**AC servo motor, 50 W, 40 mm flange**

**Who needs it**
- Builders of small pick-and-place, labelling and packing machines, who set motors side by side in tight frames.
- We make drive components on our own lines and can build dedicated tooling for this size. Volume: 100,000 a year.

**Performance**
- 0.16 N m continuous at 3000 rpm, 0.56 N m peak, 6000 rpm maximum.
- Runs from our three-phase 200 V class drive, which gives 0.9 A rated and 3.2 A peak.
- Rotor inertia at most 0.05 kg cm².
- Absolute angle, at least 20 bits a turn. Turns are still counted with the power off; the drive holds a 3.6 V battery.

**Size, mass and load**
- At most 75 mm behind the mounting face, 45 mm wide, and 60 mm high with the socket caps on.
- At most 400 g.
- 88 N across the shaft tip and 59 N along the shaft, in or out.
- Bearing life at least 15,000 h at 3000 rpm under these loads.

**What it fits**
- Machine face: 40 mm square flange, pilot 30 h7 and 2.5 mm high, two M4 cap screws on one diagonal of a 46 mm circle, driven from behind with a 3 mm hex key.
- Coupling: plain shaft 8 h6, 25 mm long from the face, at least 18 mm usable.
- Power plug: four 1 mm contacts in a row at 3 mm pitch, four M2 screws on 20.4 x 12 mm. Earth connects first.
- Encoder plug: nine 0.8 mm contacts, three by three at 2 mm pitch, two M2 screws on the diagonal of 10.6 x 9 mm.
- Both plugs sit on the same side.

**Environment and safety**
- 0 to 40 °C, indoors.
- IP65 to IEC 60034-5 with plugs fitted, except where the shaft passes.
- All exposed fixed metal is bonded to the earth contact.

## Design

**What the tip load and the drive settle first**

Two lines of the brief size most of this motor: 88 N at the end of a 25 mm shaft, and 0.56 N m from 3.2 A. The first sets bearings and shaft, the second the magnetic circuit. The 40 mm flange then decides how little is left around them.

I start with the type of rotor. An outer rotor gives more torque for its length, but within 40 mm its magnets would sit at about 16 mm radius. My magnets weigh 16.5 g together, and at that radius they alone make 0.042 kg cm², before the steel ring that must carry them. The limit is 0.05. So the rotor runs inside, with ten magnets between 9 and 11 mm radius. Yoke, magnets, shaft and encoder parts add up to about 0.040 kg cm².

**Torque from twelve separate teeth**

Twelve slots and ten poles give a winding factor of 0.933 with one coil on each tooth. The stator bore is 23 mm and the core 16.1 mm long, in 46 sheets of 0.35 mm. With 1.0 T in the gap a pole carries 1.0 T x 23 x 16.1 / 5 = 74 µWb. Four coils of 62 turns in series make 248 turns a phase, so the torque constant is 2.12 x 5 x 0.933 x 248 x 74 µWb = 0.18 N m/A. That is 0.16 N m at 0.9 A and 0.58 N m at 3.2 A. At 6000 rpm the motor generates 0.18 / 3 x 628 x 1.73 = 65 V between lines, well inside a 200 V supply. A phase has 3.6 ohms, so the copper loses 3 x 0.9² x 3.6 = 9 W cold, and 11.5 W at 100 °C.

A one-piece core would need a winding needle in each slot. Near the bore, two coils and their films leave only about 0.1 mm between them, so no needle passes. I therefore stamp and stack single teeth, wind each in the open, close the twelve on a mandrel and laser-weld the seams on the outside. Moulded insulators cover the tooth ends. Folded PET film lines the flanks and runs 1.8 mm on over each insulator, so wire and core stay 2 mm apart along that joint.

The rotor yoke is one piece of sintered steel. The magnets' flux turns with it, so it needs no laminations. The magnets are glued between ribs and wrapped with glass tape to 22.4 mm, which leaves a 0.3 mm gap. A collar behind them is the stock for balancing.

**A body that is also the potting**

An aluminium tube round the core is the usual housing. It would still need potting to carry heat away from the end turns, and a sealed opening for the power socket. I mould a bakelite body straight round the wound stator instead. One shot fills the slots, buries the connection board and holds the power socket and the plug's four threaded inserts. Both registers are then bored in one chucking, so that flange and bracket line up.

The wall over the core is about 1.2 mm on the flats. The two corners behind the mounting screws are cut away for the screw heads. There a groove in each tooth's back keeps about 1.2 mm of compound; a full round core would leave 0.3 mm. Draft widens the body to 40.4 mm at the rear.

The mounting screws take two corners of the flange, so two long M2.5 tie screws in the other corners clamp bracket, body and flange. The rear bearing's 71 N acts 32.7 mm behind the flange joint. Over a lever of at least 19 mm that asks for 122 N of clamping, plus 84 N of thrust. Friction against the peak torque takes about 200 N more. Two M2.5 screws at 300 MPa give 2,000 N; what the bakelite's creep leaves of it has to be tested.

Flange and bracket are die-cast aluminium A380, machined only on fits, mating faces, holes, threads and grooves. They hold about 17 cm³ together. In zinc they would weigh 66 g more, a sixth of the 400 g limit.

**Bearings and shaft**

The bearing centres lie 34.7 mm apart and the tip is 28 mm ahead of the front one. So the rear bearing sees 88 x 28 / 34.7 = 71 N and the front one 159 N. An 8 x 16 x 5 bearing of about 1.3 kN would last 3,000 h in front. A 699 (9 x 20 x 6, 2.48 kN) gives (2480 / 159)³ x 10⁶ / (60 x 3000) = 21,000 h. Behind sits a 608. It also takes the 59 N thrust and 25 N of preload, an equivalent load of 180 N, and reaches 34,000 h.

The rear outer ring is clamped in the bracket, because the encoder's gap hangs on it. The front ring slides against a wave washer and takes up heat growth.

The shaft is C45, hardened and ground. Its weakest section is the root of the 8 mm end: 88 N x 21.5 mm / 50 mm³ = 38 MPa. The 0.3 mm fillet about doubles that to 80 MPa, against some 250 MPa that C45 endures in rotating bending.

**Finding the angle**

A magnetic chip at the shaft end is shorter, but 20 true bits are beyond the usual ones. I take an optical encoder with a 24 mm glass disc of 512 lines. A disc that is 0.2 mm off centre at 10.4 mm track radius would read 1.1° wrong. So the disc has 0.2 mm of play each way on its hub, and is centred within 0.003 mm under a camera while the shaft turns in its own bearings. Then its glue is cured. A ring magnet in the hub and two latches on the board count turns from the drive's battery.

**Earth, wires and water**

A plastic body parts the metal ends from each other, so earth needs a built path. It runs from the pin through the connection board to a steel link on the core, and to a stud that is nutted to the bracket. The tie screws take it on to the flange. The power plug's four screws end in inserts that the compound would cut off from all this. So a tinned steel strap is soldered under the four inserts and welded to the link before the body is moulded. The earth pin stands 1.1 mm above the others, so it connects first. No flying leads leave the motor. Inside the cover, six AWG30 wires run from the encoder socket to a plug on the board, long enough to connect before the cover closes.

An O-ring seals each end of the body, a moulded gasket the cover, and a sponge seal the encoder socket. Stops on the cover hold its 1.25 mm gasket at 1.0 mm.

**Building and opening it**

The rotor gets its front bearing, then the complete rear bracket, then the hub. It slides into body and flange from behind, and the tie screws close the motor. Dust ring, emitter, disc and board follow, and calibration stores the remaining error. The cover goes on last. Its fins stand over the tie screws, so nobody loosens them with the cover on. The encoder can be reached by four screws. A tunnel through the cover's full corner passes the 3 mm key to the upper mounting screw.

**Check against the brief**

- Torque: narrowly missed on paper once the motor is warm. The sums give 0.16 and 0.58 N m cold, and that thin margin rests on 1.0 T in the gap. Warm magnets and seal drag are left out: 40 K alone costs 4 % and takes both below the need. Core and magnets must grow longer before release, for which the length has room. Continuous torque at 40 °C also needs a heat run.
- 6000 rpm: met on voltage; balance to be tested.
- Inertia: met, 0.040 kg cm².
- 20 bits: to be tested. It needs each of the 512 lines divided by 2048. Counting with the power off is provided for, also to be tested.
- Size: met, 66.4 mm behind the face, 40.4 mm wide, 52.8 mm high over the caps, against 75, 45 and 60 mm.
- Mass: met. By volume the metal comes to about 240 g and the plastics to at most 75 g, against 400 g.
- Bearing life: met, 21,000 h at the worse bearing, against 15,000 h.
- Shaft loads: met across the tip and inward. An outward pull of 59 N, less the preload, leaves 34 N on the rear inner ring's press fit. At its loosest, 0.002 mm, that should hold over 200 N; to be tested.
- Flange, pilot, screws and plugs: met as drawn, with 40 mm square, 30 h7, a 46 mm circle, pins at 3 and 2 mm pitch, M2 threads on 20.4 x 12 and 10.6 x 9 mm, and both plugs on top. Shaft: met, with over 20 mm usable.
- IP65: to be tested.
- Earth bonding: missed in part. Flange, bracket and the power plug's four inserts have their path, with its resistance to be tested, but the encoder plug's two screws and their inserts sit in plastic and are not bonded, so a fault inside could make one of these screws live under someone's fingers. Before release, both inserts must get a lead to the bracket. How it passes the socket's floor and the cover without a leak, and still lets the cover come off, has to be worked out; the model doesn't have it yet.

Some weak spots stay open. There is no temperature sensor, so the drive must estimate the winding's heat; its developers have yet to confirm that it can. A moulded-in stator can't be repaired. The sheets' interlocks may come out with no grip, so seams and compound must hold the packs, and the seams must stay shallow to spare the insulation. Winding comes before both, so press trials must first prove the grip. Twenty-four folded liners a motor are a lot of handling, which is not costed; the line's pace for 2.4 million a year has to be worked out too.

design.py (build123d, millimetres) builds the pieces and their assembly, and ends with product, the parts list, where each made piece names the folder of its shop programs. Its other words: bodies: what moves as one, the first standing still; joins: how the copies of a body hold; joints: a tree, each at 0 in the pose drawn; after: joints that move first; flexible: thin and springy; order: each copy with the way it comes from, and how far; show: about six seconds of the product at work; stands: false if it is held, hung or bolted down; mounted: what a wall, door or bench holds; in_place: wound, tied or threaded where it sits; carries: the load of its use; yearly: how many are made in a year; spec: the ratings, loads, sizes and flows of such a product; drives: what moves each axis; tools: tool points with their payload; harnesses: wires and cables with their ends, holds and runs, cut to length; tolerances: datums, sizes and fits that matter, by piece. Part 1 of 2:

FILE: design.py
"""AC servo motor: 40 mm flange, 50 W, 200 V class, twelve slots, ten poles, optical absolute encoder.

Pieces on the shaft's line are built with z along it, rearward from the mounting face, and y up.
Sockets, pins and caps are built standing, on the face that carries them.
"""
import math
from functools import cache

from build123d import *


FRAME = 40
HALF = FRAME / 2
DRAFT = 0.6
LEAD_IN = 0.3
SLIP = 0.02  # comes off spigots
PRESS = 0.005  # the middle of k6, goes on bearing journals
CRUSH = 0.04  # goes on moulded pegs
PLAY = 0.2  # beside mouldings
M2, M2_PITCH, M2_CLEAR = 2, 0.4, 2.2
M25, M25_PITCH, M25_CLEAR = 2.5, 0.45, 2.8

# Flange: 40 mm servo face with a 30 h7 pilot and two M4 clearance holes on PCD 46
FLANGE_T, FLANGE_CORNER, FLANGE_DRAFT = 5, 2.5, 1.5
PILOT_D, PILOT_H = 29.99, 2.5
SHAFT_HOLE = 10.4
MOUNT_D, MOUNT_PCD, MOUNT_ANGLE = 4.5, 46, 45
TIE_PCD, TIE_ANGLE = 48, 135
TIE_LENGTH = 38  # headed to order, between the stock lengths
FLANGE_HUB_END = 7
ORING_BORE, ORING_CORD = 33, 1
GROOVE_R, GROOVE_W, GROOVE_DEEP = (ORING_BORE + ORING_CORD) / 2, 1.5, 0.8

# Bearings 699 and 608 (ISO 15), with C3 play for their press fits: bore, outside, width, top of the inner ring.
# The rated 88 N and 59 N with the preload ask 159 N of the first and 180 N of the second: 21,000 and 34,000 hours at 3000 rpm.
FRONT_BEARING, REAR_BEARING = (9, 20, 6, 12.5), (8, 22, 7, 12.5)
FRONT_BEARING_AT, REAR_BEARING_AT, BALLS, BEARING_SEAL = 0, 34.2, 8, 0.4
WAVE_OD, WAVE_ID, WAVE_T, WAVE_HIGH = 19.6, 16.4, 0.25, 1  # 1.9 high when free
FRONT_SEAT_FLOOR = FRONT_BEARING_AT - WAVE_HIGH
FRONT_SEAT_D = FRONT_BEARING[1] + 0.01  # the ring slides
REAR_SEAT_D = REAR_BEARING[1] - 0.01  # the middle of M6, a light press

# Body
BODY_W, BODY_END, BODY_CORNER = 40.4, 33, 2.6  # at the rear; the draft brings it down to the flange
AXIS_H = BODY_W / 2
RELIEF_R, RELIEF_LIP = 3.7, 0.7  # room for the heads of the mounting screws
PAD_W, PAD_L, PAD_TOP, PAD_EDGE = 27.6, 18, 23, 0.4
PAD_X, PAD_AT = (PAD_W - BODY_W) / 2, BODY_END - PAD_L / 2
REGISTER_D, REGISTER_DEEP = 23.4, 2.2  # centres the bracket
PLUG_SCREWS = (20.4, 12)
INSERT_D, INSERT_L = 3, 3

# Stator
SLOTS, FIRST_TOOTH = 12, 105
SHEET, SHEETS, STACK_AT = 0.35, 46, 10
STACK = SHEET * SHEETS
STACK_MIDDLE, STACK_END = STACK_AT + STACK / 2, STACK_AT + STACK
CORE_R, BORE_R, TOOTH_W = 18.75, 11.5, 3
SHOE_W, SHOE_TIP, SLOT_IN, SLOT_OUT = 4.7, 11.8, 12.3, 16.4
KEY_AT, KEY_R, KEY_SUNK, KEY_PLAY = 17.85, 0.45, 0.1, 0.01  # an open tongue and groove, which meet sideways
BACK_FLOOR, BACK_FLOOR_W, BACK_MOUTH_W = 17.9, 2.2, 5.6  # groove that the winder grips
PEG_AT, PEG_D, PEG_L = 17, 1, 2
LOCK_D, LOCK_H, TOOTH_LOCKS = 1, 0.2, [(13.9, 0), (17.4, 3), (17.4, -3)]  # half-sheared interlocks
LOCK_GRIP = 0.01  # goes on an interlock's peg

# Winding: the liner laps each insulator, so that wire and core are 2 apart along their joint
FILM, LINER_LAP, LINER_LEG, FLAP_END = 0.2, 1.8, 1.7, 12.6
SADDLE_H, SADDLE_R, CHEEK_H = 2.2, 0.5, 3.7
OUTER_CHEEK_W, OUTER_CHEEK_T = 7.4, 1.8
COIL_IN, COIL_OUT = SLOT_IN + FILM, SLOT_OUT - FILM
COIL_WIRE, COIL_THIN, COIL_THICK, WRAP_TURNS = 0.3, 1.4, 1.7, 3  # five layers, and four turns of a sixth at the yoke
TERMINAL_D, TERMINAL_PITCH, TERMINAL_SEAT, TERMINAL_SUNK, TERMINAL_COLLAR = 0.8, 4, 3.2, 2, (1.5, 0.4)
TERMINAL_GRIP = 0.01  # the pin's knurl holds it; a tighter hole would split the cheek
CHEEK_GATE = (1, 0.15, 0.8)  # what is left of the gate on one end of an outer cheek
CHEEK_TONGUE_W, START_SLOT_W = 1.2, 0.5
WEDGE_AT = 14.8  # the compound fills a slot from the yoke to here, where the two flaps come close

# Connection board: it rests on the terminal pins' collars, with compound on both faces and both edges
BOARD_STANDOFF, RING_BOARD_T, RING_BOARD_IN, RING_BOARD_OUT = 4.7, 1, 12.7, 18.7
RING_BOARD_AT = STACK_END + BOARD_STANDOFF
RING_BOARD_BACK = RING_BOARD_AT + RING_BOARD_T
RING_BOARD_TAB = [(1.6, 14), (1.6, 21.7), (-12.4, 21.7), (-12.4, 10)]
TERMINAL_HOLE, PIN_HOLE, SOLDER_TIP = 1, 1.2, 0.4

# Earth: a link from the core, and a stud whose collar a nut draws against the bracket, inside the O-ring
EARTH_ANGLE, EARTH_R, EARTH_COLLAR_D, EARTH_TAIL_D, EARTH_STUD_END = 90, 14.1, 4, 1.6, 44
EARTH_NECK_D, EARTH_THREAD_AT = 2.2, BODY_END + 1  # the wire that the thread is rolled from
EARTH_WASHER, EARTH_NUT = (2.7, 4.8, 0.45), (5, 2)  # bore, outside, thickness; across flats, height
LINK_T, LINK_W, LINK_L, LINK_TAIL_W = 0.4, 2, 12, 0.9
STRAP_TONGUE_W, STRAP_TONGUE_L, STRAP_SLOPE = 1.6, 4, 1  # the strap is of the link's sheet

# Power socket: earth, U, V, W, each in a chamber of its own; the earth pin meets first
POWER_W, POWER_L, POWER_H, POWER_CORNER, POWER_WALL, POWER_BARRIER = 14, 8.6, 6, 1.4, 1, 0.8
POWER_SUNK, POWER_FLOOR, POWER_FOOT, POWER_KEY = 1.2, 0.8, (2.6, 6, 1.2), 1.2
POWER_GATE = (0.15, 2, 0.8)  # what is left of the gate on one foot
POWER_PINS, POWER_PITCH, POWER_PIN_D, POWER_PIN_BEND, POWER_PIN_TIP = 4, 3, 1, 1.5, 0.2
POWER_PIN_TOP, EARTH_PIN_TOP = 4.6, 5.7
POWER_PIN_DROP = POWER_SUNK + POWER_PIN_BEND
POWER_PIN_REACH = RING_BOARD_BACK + SOLDER_TIP - PAD_AT

# Rotor: the magnets overhang the stator's core at both ends, which makes up for the flux that leaks there
POLES, ROTOR_L, YOKE_D, MAGNET_T, MAGNET_ARC, WRAP_T = 10, 19.6, 18, 2, 32, 0.2
ROTOR_AT = STACK_MIDDLE - ROTOR_L / 2
RIB_W, RIB_H, BALANCE_D, BALANCE_L = 0.5, 0.5, 20, 2.5  # the collar is half as high as the magnets, so that it does not short their ends

# Shaft: 8 h6 end
SHAFT_D, SHAFT_OUT, SHAFT_USABLE, SHAFT_CHAMFER, ROOT_R, STEP_CHAMFER = 7.995, 25, 21.5, 0.5, 0.3, 0.2
CENTRE_MOUTH, CENTRE_D, CENTRE_DEEP = 4.25, 2, 4.5  # DIN 332 A 2 x 4.25
COLLAR_D, CORE_SEAT_D, CORE_PRESS = 11.6, 10.5, 0.02  # 200 MPa round the bore of the sintered yoke
JOURNAL_END, STUB_D, STUB_PRESS, SHAFT_END, SHAFT_TAP, SHAFT_DRILL, REAR_CENTRE = 41.4, 5, 0.02, 45.7, 5, 6.5, 3.1

# Rear bracket and the outline that it shares with the cover
EAR_END, BRACKET_END, BRACKET_DRAFT = 38.7, 41, 1
BARREL_R, BLOCK_HALF, BLOCK_TOP, BLOCK_CORNER, BLEND = 20.9, 13.2, 20.9, 1, 0.9
COVER_SCREWS, LOBE_R = (34, 20), 3
SHOULDER, SHOULDER_CORNER, FOOT_HALF = 14.2, 1.5, 12.5
EAR_INSET, EAR_CORNER = 0.2, 2.8
PRY_AT, PRY_W, PRY_H, PRY_DEEP = -6, 2.4, 0.5, 0.5  # notch on both sides of the seam, for lifting the cover
SPIGOT_H, BRACKET_HOLE = 2, 19
DECK_D, DECK_END, WELL_D, DECK_DRAFT, NUT_ROOM = 34.6, 44.3, 24.2, 4, 8.4
POCKET_R, POCKET_W, POCKET_DEEP, POCKET_FILLET, POCKET_ARCS = 14, 3, 3.8, 0.8, [(20, 70), (140, 220), (260, 340)]
RETAINER_AT = REAR_BEARING_AT + REAR_BEARING[2]  # the ring is proud of the bracket by more than its width strays
RETAINER_D, RETAINER_T, RETAINER_PCD, RETAINER_EAR_W, RETAINER_GAP, RETAINER_SCREW = 23.6, 1.2, 27.6, 5.6, 7.6, 5
BOARD_PCD, BOARD_ANGLE, BOARD_SCREW, M2_TAP, M2_DRILL = 29, 30, 12, 4.4, 5.4
DOWEL_D, DOWEL_L, DOWEL_SUNK, DOWEL_DRILL, DOWEL_PLAY, DOWEL_ANGLES = 2, 12, 3.2, 4.5, 0.05, (170, 300)  # m6 pins in H7 holes
COVER_SCREW = 30

# Encoder
HUB_AT, HUB_BODY_D, HUB_WEB, HUB_SCREW = 41.7, 14, 1.2, 5
DISC_D, DISC_BORE, DISC_T, DISC_AT, GLUE_GAP = 24, 12, 1, 48.9, 0.1
DISC_SHIFT = 0.2  # how far the disc can be pushed each way, to centre its tracks
HUB_D = DISC_BORE - 2 * DISC_SHIFT
SENSE_MAGNET = (10, 5, 3)
DUST_D, DUST_WALL, DUST_HOLE, DUST_POST_D = 33, 1.2, 14.6, 4.2
BOARD_AT, BOARD_T, BOARD_D, ENCODER_PLUG = 51.5, 1.2, 34, (-6.8, -7.6)
TRACK_R, EMITTER, LENS_R, LENS_H = 10.4, (4.4, 4, 1.6), 1.8, 1.2
EMITTER_LEAD, EMITTER_PITCH, EMITTER_LEAD_AT, EMITTER_HOLE, HOLDER_WALL = 0.4, 2.54, 14.2, 0.8, 1

# Encoder cover
COVER_AT, COVER_STEP, COVER_END, COVER_EDGE, COVER_RIM = 42, 64, 66.4, 0.5, 0.3
NOTCH_R = 3.3
COVER_FOOT_HALF = 13.7
KEY_TUNNEL, KEY_TUNNEL_AT = (4.8, 5.2, 1.8), (15.9, 16.9)  # passes the 3 mm key to the upper mounting screw
FIN_AT, FIN_T, FIN_CORNER = 46, 2.3, 2
SEAT_X, SEAT_W, SEAT_L, SEAT_CORNER, SEAT_TOP, SEAT_EDGE = 4.4, 27.8, 23, 2.6, 22.5, 0.4
SEAT_AT = COVER_END - SEAT_L / 2
COVER_WALL, ROOM_R, ROOM_TOP, BOSS_R = 1.6, 18.4, 19.2, 2.35
WINDOW_D, TAPPING_PILOT, TAPPING_DEEP, TAPPING_RIB = 8.6, 1.6, 6.2, 4.2
GASKET_FREE = 1.25

# Encoder socket: three rows of three pins
SEAL_W, SEAL_L, SEAL_CORNER, SEAL_T = 25.4, 20.8, 6.6, 0.7
SEAL_FREE, SEAL_OPENING = 1, (17.4, 13.8)  # closed-cell sponge, squeezed by 30 %
PLATE_W, PLATE_L, PLATE_CORNER, PLATE_T, PLATE_EDGE = 23.4, 19.2, 5.6, 0.9, 0.5
SIGNAL_W, SIGNAL_L, SIGNAL_H, SIGNAL_CORNER, SIGNAL_WALL, SIGNAL_FLOOR = 17.4, 15.8, 5.1, 1.8, 1, 1.5
SIGNAL_SCREWS, SOCKET_SCREW, SIGNAL_POST_D, SIGNAL_SPIGOT_H = (10.6, 9), 8, 5.4, 2.2
SIGNAL_KEY_AT, SIGNAL_KEY_W, SIGNAL_KEY_OUT, SPIGOT_LUG_W, SPIGOT_LUG_OUT = 1.6, 1.2, 2, 2, 1.4
SIGNAL_PITCH, SIGNAL_PIN_D, SIGNAL_PIN_TOP, SIGNAL_PIN_TAIL, SIGNAL_COLLAR = 2, 0.8, 4.8, 4, (1.3, 0.4)

POWER_CAP, POWER_CROWN, POWER_CROWN_OVAL = (17, 11.6, 7.2, 2.6, 1.9, 5), [(0, 2.4), (2, 2), (4, 0.7), (5.8, 0)], 0.55
SIGNAL_CAP, SIGNAL_CROWN = (19.8, 18.2, 5, 2.8, 2.2, 1), [(0, 2.7), (1.6, 2.3), (3, 1.5), (5, 0.7), (6.7, 0)]
CAP_LIP_OUT, CAP_LIP_H, CAP_LIP_FLARE, CAP_RIM = 0.3, 1.2, 25, 0.6
CAP_ROOF, CAP_GRIP = 1.2, 0.4


def polar(radius, angle):
    return radius * math.cos(math.radians(angle)), radius * math.sin(math.radians(angle))


def bolt_circle(pcd, count, first):
    return [polar(pcd / 2, first + 360 * k / count) for k in range(count)]


def corners(width, length):
    return [(sx * width / 2, sy * length / 2) for sx, sy in ((1, 1), (-1, -1), (-1, 1), (1, -1))]


MOUNT_HOLES = bolt_circle(MOUNT_PCD, 2, MOUNT_ANGLE)
TIE_HOLES = bolt_circle(TIE_PCD, 2, TIE_ANGLE)
RETAINER_HOLES = bolt_circle(RETAINER_PCD, 3, 0)
BOARD_HOLES = bolt_circle(BOARD_PCD, 3, BOARD_ANGLE)
DOWELS = [polar(BOARD_PCD / 2, angle) for angle in DOWEL_ANGLES]
EARTH_STUD = polar(EARTH_R, EARTH_ANGLE)
COVER_HOLES = corners(*COVER_SCREWS)
COVER_STOPS = [Pos(x, y) * Rot(0, 0, math.degrees(math.atan2(y, x))) for x, y in COVER_HOLES]
SOCKET_HOLES, SOCKET_POSTS = corners(*SIGNAL_SCREWS)[:2], corners(*SIGNAL_SCREWS)[2:]
TEETH = [FIRST_TOOTH + 360 * k / SLOTS for k in range(SLOTS)]
TERMINALS = [(SLOT_OUT + OUTER_CHEEK_T / 2, side * TERMINAL_PITCH / 2) for side in (-1, 1)]
POWER_ROW = [POWER_PITCH * ((POWER_PINS - 1) / 2 - k) for k in range(POWER_PINS)]
SIGNAL_GRID = [(SIGNAL_PITCH * i, SIGNAL_PITCH * j) for j in (-1, 0, 1) for i in (-1, 0, 1)]
EMITTER_LEADS = [(side * EMITTER_PITCH / 2, EMITTER_LEAD_AT) for side in (-1, 1)]

MOTOR = Location(Plane((0, 0, AXIS_H), x_dir=(-1, 0, 0), z_dir=(0, 1, 0)))
PAD = Plane((PAD_X, PAD_TOP, PAD_AT), x_dir=(1, 0, 0), z_dir=(0, 1, 0))
SEAT = Plane((SEAT_X, SEAT_TOP, SEAT_AT), x_dir=(1, 0, 0), z_dir=(0, 1, 0))
LINK_PLACE = Location(Plane((*polar(CORE_R, EARTH_ANGLE), RING_BOARD_AT), x_dir=polar(1, EARTH_ANGLE + 90), z_dir=polar(1, EARTH_ANGLE)))
STANDING = (Align.CENTER, Align.CENTER, Align.MIN)


def level(z):
    return Plane.XY.offset(z)


def rounds(d, start, end, at=((0, 0),), bore=0):
    """Round bosses, holes or rings along z."""
    with BuildPart(mode=Mode.PRIVATE) as feature:
        with BuildSketch(level(start)):
            with Locations(*at):
                Circle(d / 2)
                if bore:
                    Circle(bore / 2, mode=Mode.SUBTRACT)
        extrude(amount=end - start)
    return feature.part


def turned(profile):
    """A solid of revolution about z, from (radius, z) corners."""
    with BuildPart(mode=Mode.PRIVATE) as feature:
        with BuildSketch(Plane.XZ):
            with BuildLine():
                Polyline(*profile, close=True)
            make_face()
        revolve(axis=Axis.Z)
    return feature.part


def walls(part):
    """The faces that lie along z."""
    return part.faces().filter_by(lambda face: abs(face.normal_at().Z) < 0.1)


def rise(length, angle=DRAFT):
    return length * math.tan(math.radians(angle))


def drill_point(d):
    return rise(d / 2, 20)


def blind_hole(d, core, sized, depth):
    """A tapped or reamed hole below z = 0, ending in the drill's point."""
    return turned([(0, 0), (d / 2, 0), (d / 2, -sized), (core / 2, -sized), (core / 2, -depth), (0, -depth - drill_point(core))])


def cored_hole(d, start, end):
    """A long moulded hole, from two tapered pins that meet in the middle."""
    mouth = d / 2 + rise((end - start) / 2)
    return turned([(0, start), (mouth, start), (d / 2, (start + end) / 2), (mouth, end), (0, end)])


def oring_groove(start):
    return rounds(2 * GROOVE_R + GROOVE_W, start, start + GROOVE_DEEP, bore=2 * GROOVE_R - GROOVE_W)


# ---------------------------------------------------------------- flange

def flange_plate():
    with BuildPart(mode=Mode.PRIVATE) as plate:
        with BuildSketch():
            RectangleRounded(FRAME, FRAME, FLANGE_CORNER)
        extrude(amount=FLANGE_T, taper=FLANGE_DRAFT)
    return plate.part


def make_flange():
    pilot, hub, seat = PILOT_D / 2, BORE_R - SLIP / 2, FRONT_SEAT_D / 2
    with BuildPart() as flange:
        add(flange_plate())
        add(turned([(0, -PILOT_H), (pilot - LEAD_IN, -PILOT_H), (pilot, LEAD_IN - PILOT_H), (pilot, 0), (0, 0)]))
        add(turned([(0, FLANGE_T), (hub, FLANGE_T), (hub, FLANGE_HUB_END - LEAD_IN), (hub - LEAD_IN, FLANGE_HUB_END), (0, FLANGE_HUB_END)]))
        add(turned([(0, FRONT_SEAT_FLOOR), (seat, FRONT_SEAT_FLOOR), (seat, FLANGE_HUB_END - LEAD_IN), (seat + LEAD_IN, FLANGE_HUB_END),
                    (0, FLANGE_HUB_END)]), mode=Mode.SUBTRACT)
        add(turned([(0, -PILOT_H), (SHAFT_HOLE / 2 + LEAD_IN, -PILOT_H), (SHAFT_HOLE / 2, LEAD_IN - PILOT_H), (SHAFT_HOLE / 2, FRONT_SEAT_FLOOR),
                    (0, FRONT_SEAT_FLOOR)]), mode=Mode.SUBTRACT)
        add(rounds(MOUNT_D, 0, FLANGE_T, MOUNT_HOLES), mode=Mode.SUBTRACT)
        add(rounds(M25, 0, FLANGE_T, TIE_HOLES), mode=Mode.SUBTRACT)
        add(oring_groove(FLANGE_T - GROOVE_DEEP), mode=Mode.SUBTRACT)
    return flange.part


# ---------------------------------------------------------------- stator

def back_groove():
    """Corners of the groove in a tooth's back."""
    mouth = math.sqrt(CORE_R ** 2 - (BACK_MOUTH_W / 2) ** 2)
    upper = [(BACK_FLOOR, BACK_FLOOR_W / 2), (mouth, BACK_MOUTH_W / 2), (HALF, BACK_MOUTH_W / 2)]
    return [(x, -y) for x, y in upper] + upper[::-1]


def on_tooth(at, tooth):
    return tuple(Vector(at).rotate(Axis.Z, tooth))[:2]


def tooth_outline():
    seam = 180 / SLOTS
    upper = [(BORE_R - 1, SHOE_W / 2), (SHOE_TIP, SHOE_W / 2), (SLOT_IN, TOOTH_W / 2), (COIL_OUT, TOOTH_W / 2),
             (SLOT_OUT, TOOTH_W / 2 + FILM), (SLOT_OUT, rise(SLOT_OUT, seam)), polar(HALF, seam)]
    with BuildSketch(mode=Mode.PRIVATE) as outline:
        Polygon(*[(x, -y) for x, y in upper], *upper[::-1], align=None)
        Circle(CORE_R, mode=Mode.INTERSECT)
        Circle(BORE_R, mode=Mode.SUBTRACT)
        Polygon(*back_groove(), align=None, mode=Mode.SUBTRACT)
    return outline.sketch


def stator_blank():
    with BuildSketch(mode=Mode.PRIVATE) as blank:
        add(tooth_outline())
        with Locations(on_tooth((KEY_AT, -KEY_SUNK), 180 / SLOTS)):
            Circle(KEY_R - KEY_PLAY)
        with Locations(on_tooth((KEY_AT, -KEY_SUNK), -180 / SLOTS)):
            Circle(KEY_R, mode=Mode.SUBTRACT)
        with Locations((PEG_AT, 0)):
            Circle(PEG_D / 2, mode=Mode.SUBTRACT)
    return blank.sketch


def lamination(end=False):
    """Its interlocks grip the next sheet. In a pack's end sheet they are pierced, which parts it from the pack before."""
    with BuildPart() as sheet:
        extrude(stator_blank(), SHEET)
        if not end:
            add(rounds(LOCK_D + LOCK_GRIP, SHEET, SHEET + LOCK_H, TOOTH_LOCKS))
        add(rounds(LOCK_D, 0, SHEET if end else LOCK_H, TOOTH_LOCKS), mode=Mode.SUBTRACT)
    return sheet.part


def make_stator_lamination():
    return lamination()


def make_stator_end_lamination():
    return lamination(end=True)


def bobbin_end(outer_cheek_h):
    """Sits on a tooth's end: a saddle for the coil between two cheeks, all flush with the slot's walls, so that the liner runs on over them."""
    with BuildPart(mode=Mode.PRIVATE) as end:
        with BuildSketch(Plane.YZ.offset(SLOT_IN)) as saddle:
            Rectangle(TOOTH_W, SADDLE_H, align=(Align.CENTER, Align.MIN))
            fillet(saddle.vertices().group_by(Axis.Y)[-1], SADDLE_R)
        extrude(amount=SLOT_OUT - SLOT_IN)
        with BuildSketch():
            Rectangle(SLOT_IN, SHOE_W, align=(Align.MIN, Align.CENTER))
            Circle(BORE_R, mode=Mode.SUBTRACT)
        extrude(amount=CHEEK_H)
        with BuildSketch(Plane.YZ.offset(SLOT_OUT)):
            Rectangle(OUTER_CHEEK_W, outer_cheek_h, align=(Align.CENTER, Align.MIN))
            Rectangle(CHEEK_TONGUE_W, CHEEK_H, align=(Align.CENTER, Align.MIN))
        extrude(amount=OUTER_CHEEK_T)
        add(rounds(PEG_D + CRUSH, -PEG_L, 0, [(PEG_AT, 0)]))
        chamfer(end.edges().sort_by(Axis.Z)[0], LEAD_IN / 2)
        add(rounds(LOCK_D - CRUSH, LOCK_H - SHEET, 0, TOOTH_LOCKS[:1]))  # clocks it in the interlock
    return end.part


def make_front_insulator():
    return bobbin_end(CHEEK_H)


def make_rear_insulator():
    """Its outer cheek carries the two terminal pins, and a slot that leads the coil's start down to the first layer."""
    with BuildPart() as insulator:
        add(bobbin_end(TERMINAL_SEAT))
        add(rounds(TERMINAL_D - TERMINAL_GRIP, TERMINAL_SEAT - TERMINAL_SUNK, TERMINAL_SEAT, TERMINALS), mode=Mode.SUBTRACT)
        with Locations((SLOT_OUT, -CHEEK_TONGUE_W / 2, SADDLE_H)):
            Box(OUTER_CHEEK_T, START_SLOT_W, CHEEK_H, align=(Align.MIN, Align.MAX, Align.MIN), mode=Mode.SUBTRACT)
    return insulator.part


def pin_profile(d, tail, collar_at, collar, top):
    r, rim, high = d / 2, collar[0] / 2, collar[1]
    return [(0, tail), (r, tail), (r, collar_at), (rim, collar_at), (rim, collar_at + high), (r, collar_at + high), (r, top - r), (r / 2, top), (0, top)]


TERMINAL_PIN = pin_profile(TERMINAL_D, TERMINAL_SEAT - TERMINAL_SUNK, BOARD_STANDOFF - TERMINAL_COLLAR[1], TERMINAL_COLLAR,
                           BOARD_STANDOFF + RING_BOARD_T + SOLDER_TIP)


def make_terminal_pin():
    """The winder wraps the wire under its collar; its point finds the hole in the board."""
    with BuildPart() as pin:
        add(turned(TERMINAL_PIN))
    return pin.part


def coil_build(radius):
    return COIL_THIN + (COIL_THICK - COIL_THIN) * (radius - COIL_IN) / (COIL_OUT - COIL_IN)


def liner_side(inset):
    """Corners of the liner's outside, or of its inside a film further in, from the leg at the bore round to the flap's end."""
    inner, outer, flap = SLOT_IN + inset, SLOT_OUT - inset, 2 * FILM - inset
    return [(inner, LINER_LEG), (inner, inset), (outer, inset), (outer, flap + coil_build(outer)), (FLAP_END, flap + coil_build(FLAP_END))]


def folded_film(outside, inside):
    with BuildPart() as film:
        with BuildSketch():
            with BuildLine():
                FilletPolyline(*outside, radius=2 * FILM)
                FilletPolyline(*inside, radius=FILM)
                Line(outside[0], inside[0])
                Line(outside[-1], inside[-1])
            make_face()
        extrude(amount=STACK / 2 + LINER_LAP, both=True)
    return film.part


def make_slot_liner():
    """A film channel along a tooth's flank, which lies at y = 0. After winding its flap is folded over the coil, and parts it from the next."""
    return folded_film(liner_side(0), liner_side(FILM))


def turns(*rows):
    """A loft along the tooth, through (radius, build over the liner and the saddles)."""
    with BuildPart(mode=Mode.PRIVATE) as feature:
        for radius, build in rows:
            with BuildSketch(Plane.YZ.offset(radius)):
                RectangleRounded(TOOTH_W + 2 * (FILM + build), STACK + 2 * (SADDLE_H + build), SADDLE_H - LINER_LAP + build)
        loft(ruled=True)
    return feature.part


def coil_leads():
    """Start and finish, each wrapped round its terminal pin; square in section"""
    (pin, start), (_, finish) = TERMINALS
    slot, root, seat = (CHEEK_TONGUE_W + START_SLOT_W) / 2, COIL_OUT - 2 * COIL_WIRE, TERMINAL_SEAT
    with BuildPart(mode=Mode.PRIVATE) as leads:
        add(rounds(TERMINAL_D + 2 * COIL_WIRE, seat, seat + WRAP_TURNS * COIL_WIRE, TERMINALS))
        with Locations((root, -slot, SADDLE_H), (root, finish - COIL_WIRE, seat)):
            Box(pin - root, COIL_WIRE, COIL_WIRE, align=(Align.MIN, Align.CENTER, Align.MIN))
        with Locations((pin, -slot, seat + COIL_WIRE)):
            Box(COIL_WIRE, COIL_WIRE, seat + COIL_WIRE - SADDLE_H, align=(Align.MAX, Align.CENTER, Align.MAX))
            Box(COIL_WIRE, -start - slot, COIL_WIRE, align=Align.MAX)
    return Pos(0, 0, STACK / 2) * leads.part


def make_coil():
    """62 turns in layers, as one solid"""
    with BuildPart() as coil:
        add(turns((COIL_IN, COIL_THIN), (COIL_OUT - FILM, coil_build(COIL_OUT - FILM)), (COIL_OUT, COIL_THICK - FILM)))
        add(turns((COIL_IN, FILM), (COIL_IN + FILM, 0), (COIL_OUT - FILM, 0), (COIL_OUT, FILM)), mode=Mode.SUBTRACT)
        add(coil_leads())
        add(rounds(TERMINAL_D, STACK / 2, STACK / 2 + BOARD_STANDOFF, TERMINALS), mode=Mode.SUBTRACT)
    return coil.part


def coil_ends(tooth):
    """Start and finish of the coil on the tooth at that angle."""
    return [on_tooth(at, tooth) for at in TERMINALS]


COIL_ENDS = [end for tooth in TEETH for end in coil_ends(tooth)]
PIN_PADS = [(PAD_X + x, PAD_TOP - POWER_PIN_DROP) for x in POWER_ROW]
LINK_PAD = polar(CORE_R + LINK_T / 2, EARTH_ANGLE)
EARTH_HOLE = EARTH_TAIL_D + PLAY


def ring_board_outline():
    with BuildSketch(mode=Mode.PRIVATE) as outline:
        Circle(RING_BOARD_OUT)
        Polygon(*RING_BOARD_TAB, align=None)
        fillet(outline.vertices().filter_by(lambda v: v.Y > 1), 1)
        Circle(RING_BOARD_IN, mode=Mode.SUBTRACT)
    return outline.sketch


def make_connection_board():
    with BuildPart() as board:
        extrude(ring_board_outline(), RING_BOARD_T)
        add(rounds(TERMINAL_HOLE, 0, RING_BOARD_T, COIL_ENDS), mode=Mode.SUBTRACT)
        add(rounds(PIN_HOLE, 0, RING_BOARD_T, [*PIN_PADS, LINK_PAD]), mode=Mode.SUBTRACT)
        add(rounds(EARTH_HOLE, 0, RING_BOARD_T, [EARTH_STUD]), mode=Mode.SUBTRACT)
    return board.part


def make_earth_link():
    """A flat tab, welded to the core's back; its tail stands in the connection board."""
    with BuildPart() as link:
        with BuildSketch():
            Rectangle(LINK_W, LINK_L, align=(Align.CENTER, Align.MAX))
            Rectangle(LINK_TAIL_W, RING_BOARD_T + SOLDER_TIP, align=(Align.CENTER, Align.MIN))
        extrude(amount=LINK_T)
        fillet(link.edges().filter_by(Axis.Z).filter_by(lambda e: abs(e.center().Y) > LINK_T), LEAD_IN)
    return link.part


def make_earth_strap():
    """Lies under the power plug's four inserts, open to the rear where the pins run; its tongue is set down onto the earth link."""
    (width, length), wide = PLUG_SCREWS, INSERT_D + 2 * PLAY
    top, low, bar = -INSERT_L, CORE_R + LINK_T - PAD_TOP, (length - wide) / 2
    with BuildPart() as strap:
        with BuildSketch(level(top)):
            RectangleRounded(width + wide, length + wide, wide / 2)
            with Locations((0, -wide)):
                Rectangle(width - wide, length + wide, mode=Mode.SUBTRACT)
        extrude(amount=-LINK_T)
        with BuildSketch(Plane.YZ.offset(-PAD_X - STRAP_TONGUE_W / 2)):
            Polygon((bar - STRAP_TONGUE_L, low), (bar - STRAP_SLOPE, low), (bar, top - LINK_T), (bar + LINK_T, top - LINK_T), (bar + LINK_T, top),
                    (bar, top), (bar - STRAP_SLOPE, low + LINK_T), (bar - STRAP_TONGUE_L, low + LINK_T), align=None)
        extrude(amount=STRAP_TONGUE_W)
    return strap.part


EARTH_BLANK = [(0, RING_BOARD_AT), (EARTH_TAIL_D / 2, RING_BOARD_AT), (EARTH_TAIL_D / 2, RING_BOARD_BACK), (EARTH_COLLAR_D / 2, RING_BOARD_BACK),
               (EARTH_COLLAR_D / 2, BODY_END), (EARTH_NECK_D / 2, BODY_END), (EARTH_NECK_D / 2, EARTH_STUD_END), (0, EARTH_STUD_END)]


def make_earth_stud():
    """Its tail is soldered in the connection board, and its knurled collar lies flush in the body's rear face."""
    with BuildPart() as stud:
        add(turned(EARTH_BLANK))
        add(rounds(M25, EARTH_THREAD_AT, EARTH_STUD_END))
        chamfer(stud.edges().sort_by(Axis.Z)[-1], (M25 - EARTH_NECK_D) / 2)
    return stud.part


def power_socket_block():
    with BuildPart(mode=Mode.PRIVATE) as block:
        with BuildSketch(level(-POWER_SUNK)):
            RectangleRounded(POWER_W, POWER_L, POWER_CORNER)
        extrude(amount=POWER_SUNK + POWER_H, taper=DRAFT)
        with Locations(*[(side * POWER_W / 2, 0, -POWER_SUNK - POWER_FOOT[2]) for side in (-1, 1)]):
            Box(*POWER_FOOT, align=STANDING)  # anchors in the body
    return block.part


def make_power_socket():
    with BuildPart() as socket:
        add(power_socket_block())
        with BuildSketch(level(POWER_H)):
            RectangleRounded(POWER_W - 2 * POWER_WALL, POWER_L - 2 * POWER_WALL, POWER_CORNER / 2)
            with GridLocations(POWER_PITCH, 0, POWER_PINS - 1, 1):
                Rectangle(POWER_BARRIER, POWER_L, mode=Mode.SUBTRACT)
            with Locations((POWER_ROW[1], POWER_L / 2 - POWER_WALL)):
                Rectangle(POWER_PITCH, 2 * POWER_KEY, mode=Mode.SUBTRACT)  # keys the plug
        extrude(amount=POWER_FLOOR - POWER_H, taper=DRAFT, mode=Mode.SUBTRACT)
        add(rounds(POWER_PIN_D, -POWER_SUNK, POWER_FLOOR, [(x, 0) for x in POWER_ROW]), mode=Mode.SUBTRACT)
    return socket.part


def bent_pin(top):
    with BuildPart() as pin:
        with BuildLine(Plane.YZ):
            FilletPolyline((0, top), (0, -POWER_PIN_DROP), (-POWER_PIN_REACH, -POWER_PIN_DROP), radius=POWER_PIN_BEND)
        with BuildSketch(level(top)):
            Circle(POWER_PIN_D / 2)
        sweep()
        chamfer(pin.faces().filter_by(GeomType.PLANE).edges(), POWER_PIN_TIP)
    return pin.part


def make_power_pin():
    return bent_pin(POWER_PIN_TOP)


def make_earth_pin():
    return bent_pin(EARTH_PIN_TOP)


def power_pins():
    return [Pos(POWER_ROW[0], 0) * make_earth_pin(), *[Pos(x, 0) * make_power_pin() for x in POWER_ROW[1:]]]


@cache
def body_skin():
    """Square, with the corners behind the mounting holes relieved, and the socket's pad flush with one side."""
    relief = MOUNT_HOLES[0][0] - RELIEF_R
    with BuildPart(mode=Mode.PRIVATE) as skin:
        with BuildSketch(level(FLANGE_T)) as outline:
            RectangleRounded(BODY_W, BODY_W, BODY_CORNER)
            with Locations(*corners(2 * relief + HALF, 2 * relief + HALF)[:2]):
                RectangleRounded(HALF, HALF, RELIEF_R, mode=Mode.SUBTRACT)
            fillet(outline.vertices().filter_by(lambda v: abs(abs(v.X + v.Y) - BODY_W / 2 - relief) < 0.01), RELIEF_LIP)
        extrude(amount=BODY_END - FLANGE_T)
        draft(walls(skin), level(BODY_END), -DRAFT)
        with BuildPart() as pad:
            with Locations((PAD_X, PAD_TOP, PAD_AT)):
                Box(PAD_W, PAD_TOP, PAD_L, align=(Align.CENTER, Align.MAX, Align.CENTER))
            draft(pad.faces().filter_by(Axis.X), level(BODY_END), -DRAFT)
            fillet(pad.edges().filter_by(lambda e: e.center().Z < BODY_END - 1 and e.center().Y > 1), PAD_EDGE)
        foot = (BODY_W / 2 - rise(PAD_L + PAD_EDGE), BODY_END - PAD_L)
        with BuildSketch(Plane.YZ.offset(BODY_CORNER - BODY_W / 2)):  # blends the pad's front into the top
            with Locations(foot):
                Rectangle(2 * PAD_EDGE, 1.6 * PAD_EDGE)
                with Locations((PAD_EDGE, -PAD_EDGE)):
                    Circle(PAD_EDGE, mode=Mode.SUBTRACT)
        extrude(amount=PAD_W - BODY_CORNER - 2 * PAD_EDGE)
    return skin.part


def wound_tooth():
    """The outside of a tooth's coil, insulators and terminal pins, about the stack's middle."""
    with BuildPart(mode=Mode.PRIVATE) as tooth:
        add(turns(*[(radius, coil_build(radius)) for radius in (SLOT_IN, SLOT_OUT)]))
        for over, cheek_h in ((180, CHEEK_H), (0, TERMINAL_SEAT)):
            with Locations(Rot(over, 0, 0) * Pos(0, 0, STACK / 2)):
                add(bobbin_end(cheek_h))
                with Locations((PEG_AT, -OUTER_CHEEK_W / 2)):
                    Box(*CHEEK_GATE, align=(Align.CENTER, Align.MAX, Align.MIN))
        add(coil_leads())
        add([Pos(*at, STACK / 2) * make_terminal_pin() for at in TERMINALS])
    return tooth.part


@cache
def wound_stator():
    """The finished stator as the compound meets it: round the end turns and the board, and through each slot and its mouth.

    What seeps between the wires, and into the slit between two flaps, is left out
    """
    flaps = [(radius, TOOTH_W / 2 + 2 * FILM + coil_build(radius)) for radius in (COIL_IN + FILM, SLOT_OUT)]
    with BuildPart(mode=Mode.PRIVATE) as stator:
        with BuildSketch(level(STACK_AT)):
            add([Rot(0, 0, tooth) * tooth_outline() for tooth in TEETH])
        extrude(amount=STACK)
        with BuildSketch(level(STACK_AT - LINER_LAP)):
            RegularPolygon(WEDGE_AT, SLOTS, major_radius=False)
            RegularPolygon(SLOT_IN, SLOTS, major_radius=False, mode=Mode.SUBTRACT)
            with PolarLocations(0, SLOTS, FIRST_TOOTH):
                Polygon(*[(x, -y) for x, y in flaps], *flaps[::-1], align=None)
        extrude(amount=STACK + 2 * LINER_LAP)
        winding = wound_tooth()
        add([Pos(0, 0, STACK_MIDDLE) * Rot(0, 0, tooth) * winding for tooth in TEETH])
        extrude(level(RING_BOARD_AT) * ring_board_outline(), RING_BOARD_T)
        add([LINK_PLACE * make_earth_link(), PAD * make_earth_strap(), Pos(*EARTH_STUD) * make_earth_stud()])
        with Locations(LINK_PLACE * Pos(0, -BOARD_STANDOFF)):  # the link's welds
            Box(LINK_W, LINK_L - BOARD_STANDOFF - LEAD_IN, LINK_T, align=(Align.CENTER, Align.MAX, Align.CENTER))
        add([PAD * pin for pin in power_pins()])
        add(PAD * power_socket_block())
        with Locations(PAD * Pos((POWER_W + POWER_FOOT[0]) / 2, 0, -POWER_SUNK)):
            Box(*POWER_GATE, align=(Align.MIN, Align.CENTER, Align.MAX))
    return stator.part


def pad_inserts():
    return PAD * rounds(INSERT_D, -INSERT_L, 0, corners(*PLUG_SCREWS))


def make_body():
    register, floor = REGISTER_D / 2, BODY_END - REGISTER_DEEP
    with BuildPart() as body:
        add(body_skin())
        add(turned([(0, FLANGE_T), (BORE_R + LEAD_IN, FLANGE_T), (BORE_R, FLANGE_T + LEAD_IN), (BORE_R, floor), (register, floor),
                    (register, BODY_END - LEAD_IN), (register + LEAD_IN, BODY_END), (0, BODY_END)]), mode=Mode.SUBTRACT)
        add(wound_stator(), mode=Mode.SUBTRACT)
        add(pad_inserts(), mode=Mode.SUBTRACT)
        add([Pos(*at) * cored_hole(M25_CLEAR, FLANGE_T, BODY_END) for at in TIE_HOLES], mode=Mode.SUBTRACT)
    return body.part


# ---------------------------------------------------------------- rotor

ROOT_AT = SHAFT_USABLE - SHAFT_OUT
COLLAR_AT = FRONT_BEARING_AT + FRONT_BEARING[2]
# Diameter, start and end of each step; the collar is the largest
SHAFT_FRONT = [(SHAFT_D, -SHAFT_OUT, ROOT_AT), (FRONT_BEARING[0] + PRESS, ROOT_AT, COLLAR_AT)]
SHAFT_REAR = [(CORE_SEAT_D + CORE_PRESS, ROTOR_AT, REAR_BEARING_AT), (REAR_BEARING[0] + PRESS, REAR_BEARING_AT, JOURNAL_END),
              (STUB_D + STUB_PRESS, JOURNAL_END, SHAFT_END)]


def make_shaft():
    def rim(d, z):
        return shaft.edges().filter_by(GeomType.CIRCLE).filter_by(lambda e: abs(e.radius - d / 2) + abs(e.arc_center.Z - z) < 0.001)

    cone = (CENTRE_MOUTH - CENTRE_D) / 2 / rise(1, 30)
    with BuildPart() as shaft:
        for step in (*SHAFT_FRONT, (COLLAR_D, COLLAR_AT, ROTOR_AT), *SHAFT_REAR):
            add(rounds(*step))
        chamfer(rim(SHAFT_D, -SHAFT_OUT), SHAFT_CHAMFER)
        chamfer(rim(SHAFT_FRONT[1][0], ROOT_AT), STEP_CHAMFER)
        fillet(rim(SHAFT_D, ROOT_AT), ROOT_R)
        chamfer([edge for d, _, end in SHAFT_REAR for edge in rim(d, end)], STEP_CHAMFER)
        add(Pos(0, 0, -SHAFT_OUT) * turned([(0, 0), (CENTRE_MOUTH / 2, 0), (CENTRE_D / 2, cone), (CENTRE_D / 2, CENTRE_DEEP),
                                            (0, CENTRE_DEEP + drill_point(CENTRE_D))]), mode=Mode.SUBTRACT)
        add(Pos(0, 0, SHAFT_END) * blind_hole(M25, M25 - M25_PITCH, SHAFT_TAP, SHAFT_DRILL), mode=Mode.SUBTRACT)
        add(turned([(0, SHAFT_END), (REAR_CENTRE / 2, SHAFT_END), (0, SHAFT_END - REAR_CENTRE / 2 / rise(1, 30))]), mode=Mode.SUBTRACT)
    return shaft.part


def yoke_pressing():
    """Ribs space the magnets and drive them. They stop against the collar, which is also the stock for balancing."""
    with BuildPart(mode=Mode.PRIVATE) as pressing:
        with BuildSketch():
            Circle(YOKE_D / 2)
            with PolarLocations(YOKE_D / 2, POLES, 180 / POLES):
                SlotOverall(2 * RIB_H, RIB_W)
        extrude(amount=ROTOR_L)
        add(rounds(BALANCE_D, ROTOR_L, ROTOR_L + BALANCE_L))
    return pressing.part


def make_rotor_yoke():
    """Solid iron: the magnets' flux turns with it, so it needs no laminations."""
    bore, end = CORE_SEAT_D / 2, ROTOR_L + BALANCE_L
    with BuildPart() as yoke:
        add(yoke_pressing())
        add(turned([(0, 0), (bore + LEAD_IN, 0), (bore, LEAD_IN), (bore, end), (0, end)]), mode=Mode.SUBTRACT)
    return yoke.part


def make_magnet():
    with BuildPart() as magnet:
        with BuildSketch():
            Circle(YOKE_D / 2 + MAGNET_T)
            Circle(YOKE_D / 2, mode=Mode.SUBTRACT)
            Polygon((0, 0), polar(HALF, 180 - MAGNET_ARC / 2), polar(HALF, 180 + MAGNET_ARC / 2), align=None, mode=Mode.INTERSECT)
        extrude(amount=ROTOR_L)
    return magnet.part


def make_magnet_wrap():
    with BuildPart() as wrap:
        add(rounds(YOKE_D + 2 * (MAGNET_T + WRAP_T), 0, ROTOR_L, bore=YOKE_D + 2 * MAGNET_T))
    return wrap.part


# ---------------------------------------------------------------- rear bracket

@cache
def rear_outline(foot_half=FOOT_HALF):
    """A barrel with a block above and below, a screw lobe next to each tie screw, and a shoulder beside each mounting screw."""
    with BuildSketch(mode=Mode.PRIVATE) as outline:
        Circle(BARREL_R)
        Rectangle(FRAME, FRAME, mode=Mode.INTERSECT)
        RectangleRounded(2 * BLOCK_HALF, BLOCK_TOP, BLOCK_CORNER, align=(Align.CENTER, Align.MIN))
        RectangleRounded(2 * foot_half, HALF, BLOCK_CORNER, align=(Align.CENTER, Align.MAX))
        with GridLocations(0, COVER_SCREWS[1], 1, 2):
            SlotCenterToCenter(COVER_SCREWS[0], 2 * LOBE_R)
        with Locations(*corners(HALF, SHOULDER)[:2]):
            RectangleRounded(HALF, SHOULDER, SHOULDER_CORNER)
        offset(amount=BLEND)
        offset(amount=-BLEND)  # rounds the inside corners
    return outline.sketch


def corner_plates(side, top, radius):
    """Fills the two corners at the tie screws."""
    with BuildSketch(mode=Mode.PRIVATE) as plates:
        for way, high in ((1, top), (-1, side)):
            with Locations((-way * side / 2, way * (high + COVER_SCREWS[1] / 2) / 2)):
                Rectangle(side, high - COVER_SCREWS[1] / 2)
            fillet(plates.vertices().sort_by_distance((-way * side, way * high))[0], radius)
    return plates.sketch


def pry_notch(face):
    with BuildPart(mode=Mode.PRIVATE) as notch:
        with Locations((-HALF, PRY_AT, face)):
            Box(2 * PRY_DEEP, PRY_W, 2 * PRY_H)
    return notch.part


def bracket_casting(stock=0):
    """The cored plate with its ears, and three arcs that carry the encoder and centre the cover."""
    face = BODY_END - stock
    with BuildPart(mode=Mode.PRIVATE) as casting:
        extrude(level(face) * rear_outline(), BRACKET_END - face, taper=BRACKET_DRAFT)
        extrude(level(face) * corner_plates(HALF - EAR_INSET, HALF, EAR_CORNER), EAR_END - face, taper=BRACKET_DRAFT)
        with BuildSketch(level(BRACKET_END)):
            Circle(DECK_D / 2)
            Circle(WELL_D / 2, mode=Mode.SUBTRACT)
            with PolarLocations(RETAINER_PCD / 2, len(RETAINER_HOLES)):
                Rectangle(HALF / 2, RETAINER_EAR_W + 4 * PLAY, mode=Mode.SUBTRACT)
            with PolarLocations(EARTH_R, 1, EARTH_ANGLE), Locations((0, -NUT_ROOM / 2)):  # runs on into the next ear's gap
                Rectangle(HALF / 2, HALF / 2, align=(Align.CENTER, Align.MIN), mode=Mode.SUBTRACT)
        extrude(amount=DECK_END + stock - BRACKET_END, taper=DECK_DRAFT)
        with BuildSketch(level(face)):
            for start, end in POCKET_ARCS:
                SlotArc(Edge.make_circle(POCKET_R, start_angle=start, end_angle=end), POCKET_W + 2 * rise(stock, DECK_DRAFT))
        extrude(amount=POCKET_DEEP + stock, taper=DECK_DRAFT, mode=Mode.SUBTRACT)
        fillet(casting.edges().filter_by(lambda e: abs(e.center().Z - BODY_END - POCKET_DEEP) < 0.01), POCKET_FILLET)
        add(pry_notch(BRACKET_END), mode=Mode.SUBTRACT)
    return casting.part


def make_rear_bracket():
    spigot, seat, front = (REGISTER_D - SLIP) / 2, REAR_SEAT_D / 2, BODY_END - SPIGOT_H
    dowel_hole = blind_hole(DOWEL_D, DOWEL_D - PLAY, DOWEL_SUNK, DOWEL_DRILL)
    screw_hole = blind_hole(M2, M2 - M2_PITCH, M2_TAP, M2_DRILL)
    with BuildPart() as bracket:
        add(bracket_casting())
        add(turned([(0, front), (spigot - LEAD_IN, front), (spigot, front + LEAD_IN), (spigot, BODY_END), (0, BODY_END)]))
        add(turned([(0, front), (BRACKET_HOLE / 2, front), (BRACKET_HOLE / 2, REAR_BEARING_AT), (seat, REAR_BEARING_AT),
                    (seat, BRACKET_END - LEAD_IN), (seat + LEAD_IN, BRACKET_END), (0, BRACKET_END)]), mode=Mode.SUBTRACT)
        add(oring_groove(BODY_END), mode=Mode.SUBTRACT)
        add(rounds(M25_CLEAR, BODY_END, BRACKET_END, [*TIE_HOLES, EARTH_STUD]), mode=Mode.SUBTRACT)
        add(rounds(M25, BODY_END, BRACKET_END, COVER_HOLES), mode=Mode.SUBTRACT)
        add([Pos(*at, BRACKET_END) * screw_hole for at in RETAINER_HOLES], mode=Mode.SUBTRACT)
        add([Pos(*at, DECK_END) * screw_hole for at in BOARD_HOLES], mode=Mode.SUBTRACT)
        add([Pos(*at, DECK_END) * dowel_hole for at in DOWELS], mode=Mode.SUBTRACT)
    return bracket.part


def make_bearing_retainer():
    with BuildPart() as retainer:
        with BuildSketch() as plate:
            Circle(RETAINER_D / 2)
            with PolarLocations(RETAINER_PCD / 4, len(RETAINER_HOLES)):
                SlotCenterToCenter(RETAINER_PCD / 2, RETAINER_EAR_W)
            fillet(plate.vertices().filter_by(lambda v: abs(math.hypot(v.X, v.Y) - RETAINER_D / 2) < 0.01), RETAINER_T / 2)
            Circle(BRACKET_HOLE / 2, mode=Mode.SUBTRACT)
            with PolarLocations(RETAINER_D / 2, 1, EARTH_ANGLE):
                Rectangle(NUT_ROOM, RETAINER_GAP, mode=Mode.SUBTRACT)  # open beside the earth nut
        extrude(amount=RETAINER_T)
        add(rounds(M2_CLEAR, 0, RETAINER_T, RETAINER_HOLES), mode=Mode.SUBTRACT)
    return retainer.part


# ---------------------------------------------------------------- encoder

HUB_FLOOR = SHAFT_END + HUB_WEB
HUB_END = HUB_FLOOR + SENSE_MAGNET[2]
DUST_FLOOR = DECK_END + DUST_WALL


def make_disc_hub():
    pocket = SENSE_MAGNET[0] / 2 + GLUE_GAP
    with BuildPart() as hub:
        add(turned([(STUB_D / 2 + LEAD_IN, HUB_AT), (HUB_BODY_D / 2, HUB_AT), (HUB_BODY_D / 2, DISC_AT), (HUB_D / 2, DISC_AT),
                    (HUB_D / 2, HUB_END - LEAD_IN), (HUB_D / 2 - LEAD_IN, HUB_END), (pocket, HUB_END), (pocket, HUB_FLOOR),
                    (M25_CLEAR / 2, HUB_FLOOR), (M25_CLEAR / 2, SHAFT_END), (STUB_D / 2, SHAFT_END), (STUB_D / 2, HUB_AT + LEAD_IN)]))
    return hub.part


def make_code_disc():
    with BuildPart() as disc:
        add(rounds(DISC_D, 0, DISC_T, bore=DISC_BORE))
    return disc.part


def make_sensing_magnet():
    outside, bore, high = SENSE_MAGNET
    with BuildPart() as magnet:
        add(rounds(outside, 0, high, bore=bore))
        chamfer(magnet.edges().filter_by(GeomType.CIRCLE), 0.2)
    return magnet.part

def make_dust_ring():
    """A cup round the disc, with posts for the board's screws and dowels, and a holder for the emitter."""
    wall, lean = DUST_D / 2, rise(BOARD_AT - DECK_END)
    with BuildPart() as ring:
        add(turned([(DUST_HOLE / 2, DECK_END), (wall, DECK_END), (wall - lean, BOARD_AT), (wall - DUST_WALL + lean, BOARD_AT),
                    (wall - DUST_WALL, DUST_FLOOR), (DUST_HOLE / 2, DUST_FLOOR)]))
        fillet(ring.edges().filter_by(GeomType.CIRCLE).group_by(Axis.Z)[1].sort_by(SortBy.RADIUS)[-1], DUST_WALL / 2)
        with BuildSketch(level(DUST_FLOOR)):
            with Locations(*BOARD_HOLES, *DOWELS):
                Circle(DUST_POST_D / 2)
        extrude(amount=BOARD_AT - DUST_FLOOR, taper=DRAFT)
        add(rounds(DUST_POST_D, DECK_END, DUST_FLOOR, BOARD_HOLES + DOWELS))
        add([Pos(*at) * cored_hole(M2_CLEAR, DECK_END, BOARD_AT) for at in BOARD_HOLES], mode=Mode.SUBTRACT)
        add([Pos(*at) * cored_hole(DOWEL_D + 2 * DOWEL_PLAY, DECK_END, BOARD_AT) for at in DOWELS], mode=Mode.SUBTRACT)
        with BuildSketch(level(DUST_FLOOR)):
            with Locations((0, TRACK_R)):
                Rectangle(EMITTER[0] + 2 * HOLDER_WALL, EMITTER[1] + 2 * HOLDER_WALL)
                Rectangle(EMITTER[0] + PLAY, EMITTER[1] + PLAY, mode=Mode.SUBTRACT)
                Rectangle(EMITTER_PITCH + 2 * EMITTER_LEAD, EMITTER[1], align=(Align.CENTER, Align.MIN), mode=Mode.SUBTRACT)
        extrude(amount=EMITTER[2])
    return ring.part


def make_emitter():
    """A side-looking diode on its back, with its leads bent up to the board. Its lens sends a parallel beam through the disc's tracks."""
    reach, low, top = EMITTER_LEAD_AT - TRACK_R + EMITTER_LEAD / 2, (EMITTER[2] - EMITTER_LEAD) / 2, BOARD_AT + BOARD_T + 1 - DUST_FLOOR
    with BuildPart() as emitter:
        with Locations((0, 0, EMITTER[2] + LENS_H - LENS_R)):
            Sphere(LENS_R)
        split(bisect_by=level(EMITTER[2]))
        Box(*EMITTER, align=STANDING)
        with BuildSketch(*[Plane.YZ.offset(x - EMITTER_LEAD / 2) for x, _ in EMITTER_LEADS]):
            Polygon((0, low), (reach, low), (reach, top), (reach - EMITTER_LEAD, top), (reach - EMITTER_LEAD, low + EMITTER_LEAD),
                    (0, low + EMITTER_LEAD), align=None)
        extrude(amount=EMITTER_LEAD)
    return emitter.part


def make_encoder_board():
    with BuildPart() as board:
        add(rounds(BOARD_D, 0, BOARD_T))
        add(rounds(M2_CLEAR, 0, BOARD_T, BOARD_HOLES), mode=Mode.SUBTRACT)
        add(rounds(DOWEL_D + DOWEL_PLAY, 0, BOARD_T, DOWELS), mode=Mode.SUBTRACT)
        add(rounds(EMITTER_HOLE, 0, BOARD_T, EMITTER_LEADS), mode=Mode.SUBTRACT)
    return board.part


@cache
def room_outline(boss_r=BOSS_R, less=0):
    """The inside of the cover, between its four screw bosses."""
    with BuildSketch(mode=Mode.PRIVATE) as outline:
        Circle(ROOM_R - less)
        for half, side in ((BLOCK_HALF, Align.MIN), (FOOT_HALF, Align.MAX)):
            RectangleRounded(2 * (half - COVER_WALL - less), ROOM_TOP - less, BLOCK_CORNER, align=(Align.CENTER, side))
        with Locations((0, COVER_WALL + less - HALF + DRAFT / 2)):
            Rectangle(FRAME, FRAME, align=(Align.CENTER, Align.MAX), mode=Mode.SUBTRACT)
        with Locations(*COVER_HOLES):
            Circle(boss_r, mode=Mode.SUBTRACT)
    return outline.sketch


@cache
def cover_room():
    step = COVER_STEP - COVER_WALL
    with BuildPart(mode=Mode.PRIVATE) as room:
        extrude(level(COVER_AT) * room_outline(), step - COVER_AT)
        draft(walls(room), level(COVER_AT), DRAFT)
        with BuildPart() as end:
            with BuildSketch(level(step)):
                add(room_outline(NOTCH_R + DUST_WALL, LEAD_IN))
                offset(amount=-BLEND)
                offset(amount=BLEND)  # rounds its corners
            extrude(amount=COVER_END - COVER_STEP, taper=DRAFT)
            fillet(end.faces().sort_by(Axis.Z)[-1].edges(), COVER_WALL / 2)
        for x, y in SOCKET_HOLES:  # ribs that take the socket's screws
            with BuildSketch(level(SEAT_AT - y - TAPPING_RIB / 2)):
                with Locations((SEAT_X + x, SEAT_TOP - TAPPING_DEEP / 2)):
                    RectangleRounded(TAPPING_RIB, TAPPING_DEEP, COVER_EDGE)
            extrude(amount=SEAT_L, taper=-DRAFT, mode=Mode.SUBTRACT)
    return room.part


def keyed_window(less=0):
    """The cover's window, or the socket's spigot in it; its lug lets the socket on one way round only."""
    with BuildSketch(mode=Mode.PRIVATE) as outline:
        Circle((WINDOW_D - less) / 2)
        with Locations((-WINDOW_D / 2, 0)):
            SlotOverall(2 * SPIGOT_LUG_OUT - less, SPIGOT_LUG_W - less)
    return outline.sketch


def seat_holes():
    pilot, through = TAPPING_PILOT / 2, -TAPPING_DEEP - 1
    pilot_hole = turned([(0, 0), (pilot + LEAD_IN, 0), (pilot, -LEAD_IN), (pilot, through), (0, through)])
    with BuildPart(mode=Mode.PRIVATE) as holes:
        extrude(SEAT * keyed_window(), through)
        add([SEAT * Pos(*at) * pilot_hole for at in SOCKET_HOLES])
    return holes.part


def cover_outline():
    """The bracket's outline on a wider foot. The corner under the socket's seat is full, so that the side wall carries the seat"""
    with BuildSketch(mode=Mode.PRIVATE) as outline:
        add(rear_outline(COVER_FOOT_HALF))
        RectangleRounded(HALF, BLOCK_TOP, BLOCK_CORNER, align=Align.MIN)
    return outline.sketch


def key_tunnel():
    """Cores the full corner out, by two tapered pins that meet in the middle."""
    with BuildPart(mode=Mode.PRIVATE) as tunnel:
        with BuildSketch(level((COVER_AT + COVER_END) / 2)):
            with Locations(KEY_TUNNEL_AT):
                RectangleRounded(*KEY_TUNNEL)
        extrude(amount=(COVER_END - COVER_AT) / 2, both=True, taper=-DRAFT)
    return tunnel.part


@cache
def cover_skin():
    with BuildPart(mode=Mode.PRIVATE) as skin:
        extrude(level(COVER_AT) * cover_outline(), COVER_END - COVER_AT, taper=DRAFT)
        fillet(skin.faces().sort_by(Axis.Z)[-1].edges(), COVER_EDGE)
        fillet(skin.faces().sort_by(Axis.Z)[0].edges(), COVER_RIM)
        add(pry_notch(COVER_AT), mode=Mode.SUBTRACT)
        with BuildSketch(level(COVER_END)):
            with GridLocations(COVER_SCREWS[0] + HALF, COVER_SCREWS[1], 2, 2):
                SlotCenterToCenter(HALF, 2 * NOTCH_R)
            with Locations(corners(COVER_SCREWS[0] + HALF, COVER_SCREWS[1] + 2 * NOTCH_R)[1]):
                Rectangle(HALF + 2 * NOTCH_R, 2 * NOTCH_R)  # runs out through the lower shoulder
        extrude(amount=COVER_STEP - COVER_END, taper=2 * DRAFT, mode=Mode.SUBTRACT)  # sinks the screw heads
        with BuildPart() as fins:  # they bar the tie screws while the cover is on
            extrude(level(FIN_AT) * corner_plates(HALF - EAR_INSET, BLOCK_TOP - EAR_INSET, FIN_CORNER), FIN_T)
            fillet(fins.edges().filter_by(Plane.XY), PAD_EDGE)
        with BuildPart() as seat:
            with BuildSketch(SEAT):
                RectangleRounded(SEAT_W, SEAT_L, SEAT_CORNER)
            extrude(amount=BLOCK_TOP - BLOCK_CORNER - SEAT_TOP)
            fillet(seat.faces().sort_by(Axis.Y)[-1].edges(), SEAT_EDGE)
    return skin.part
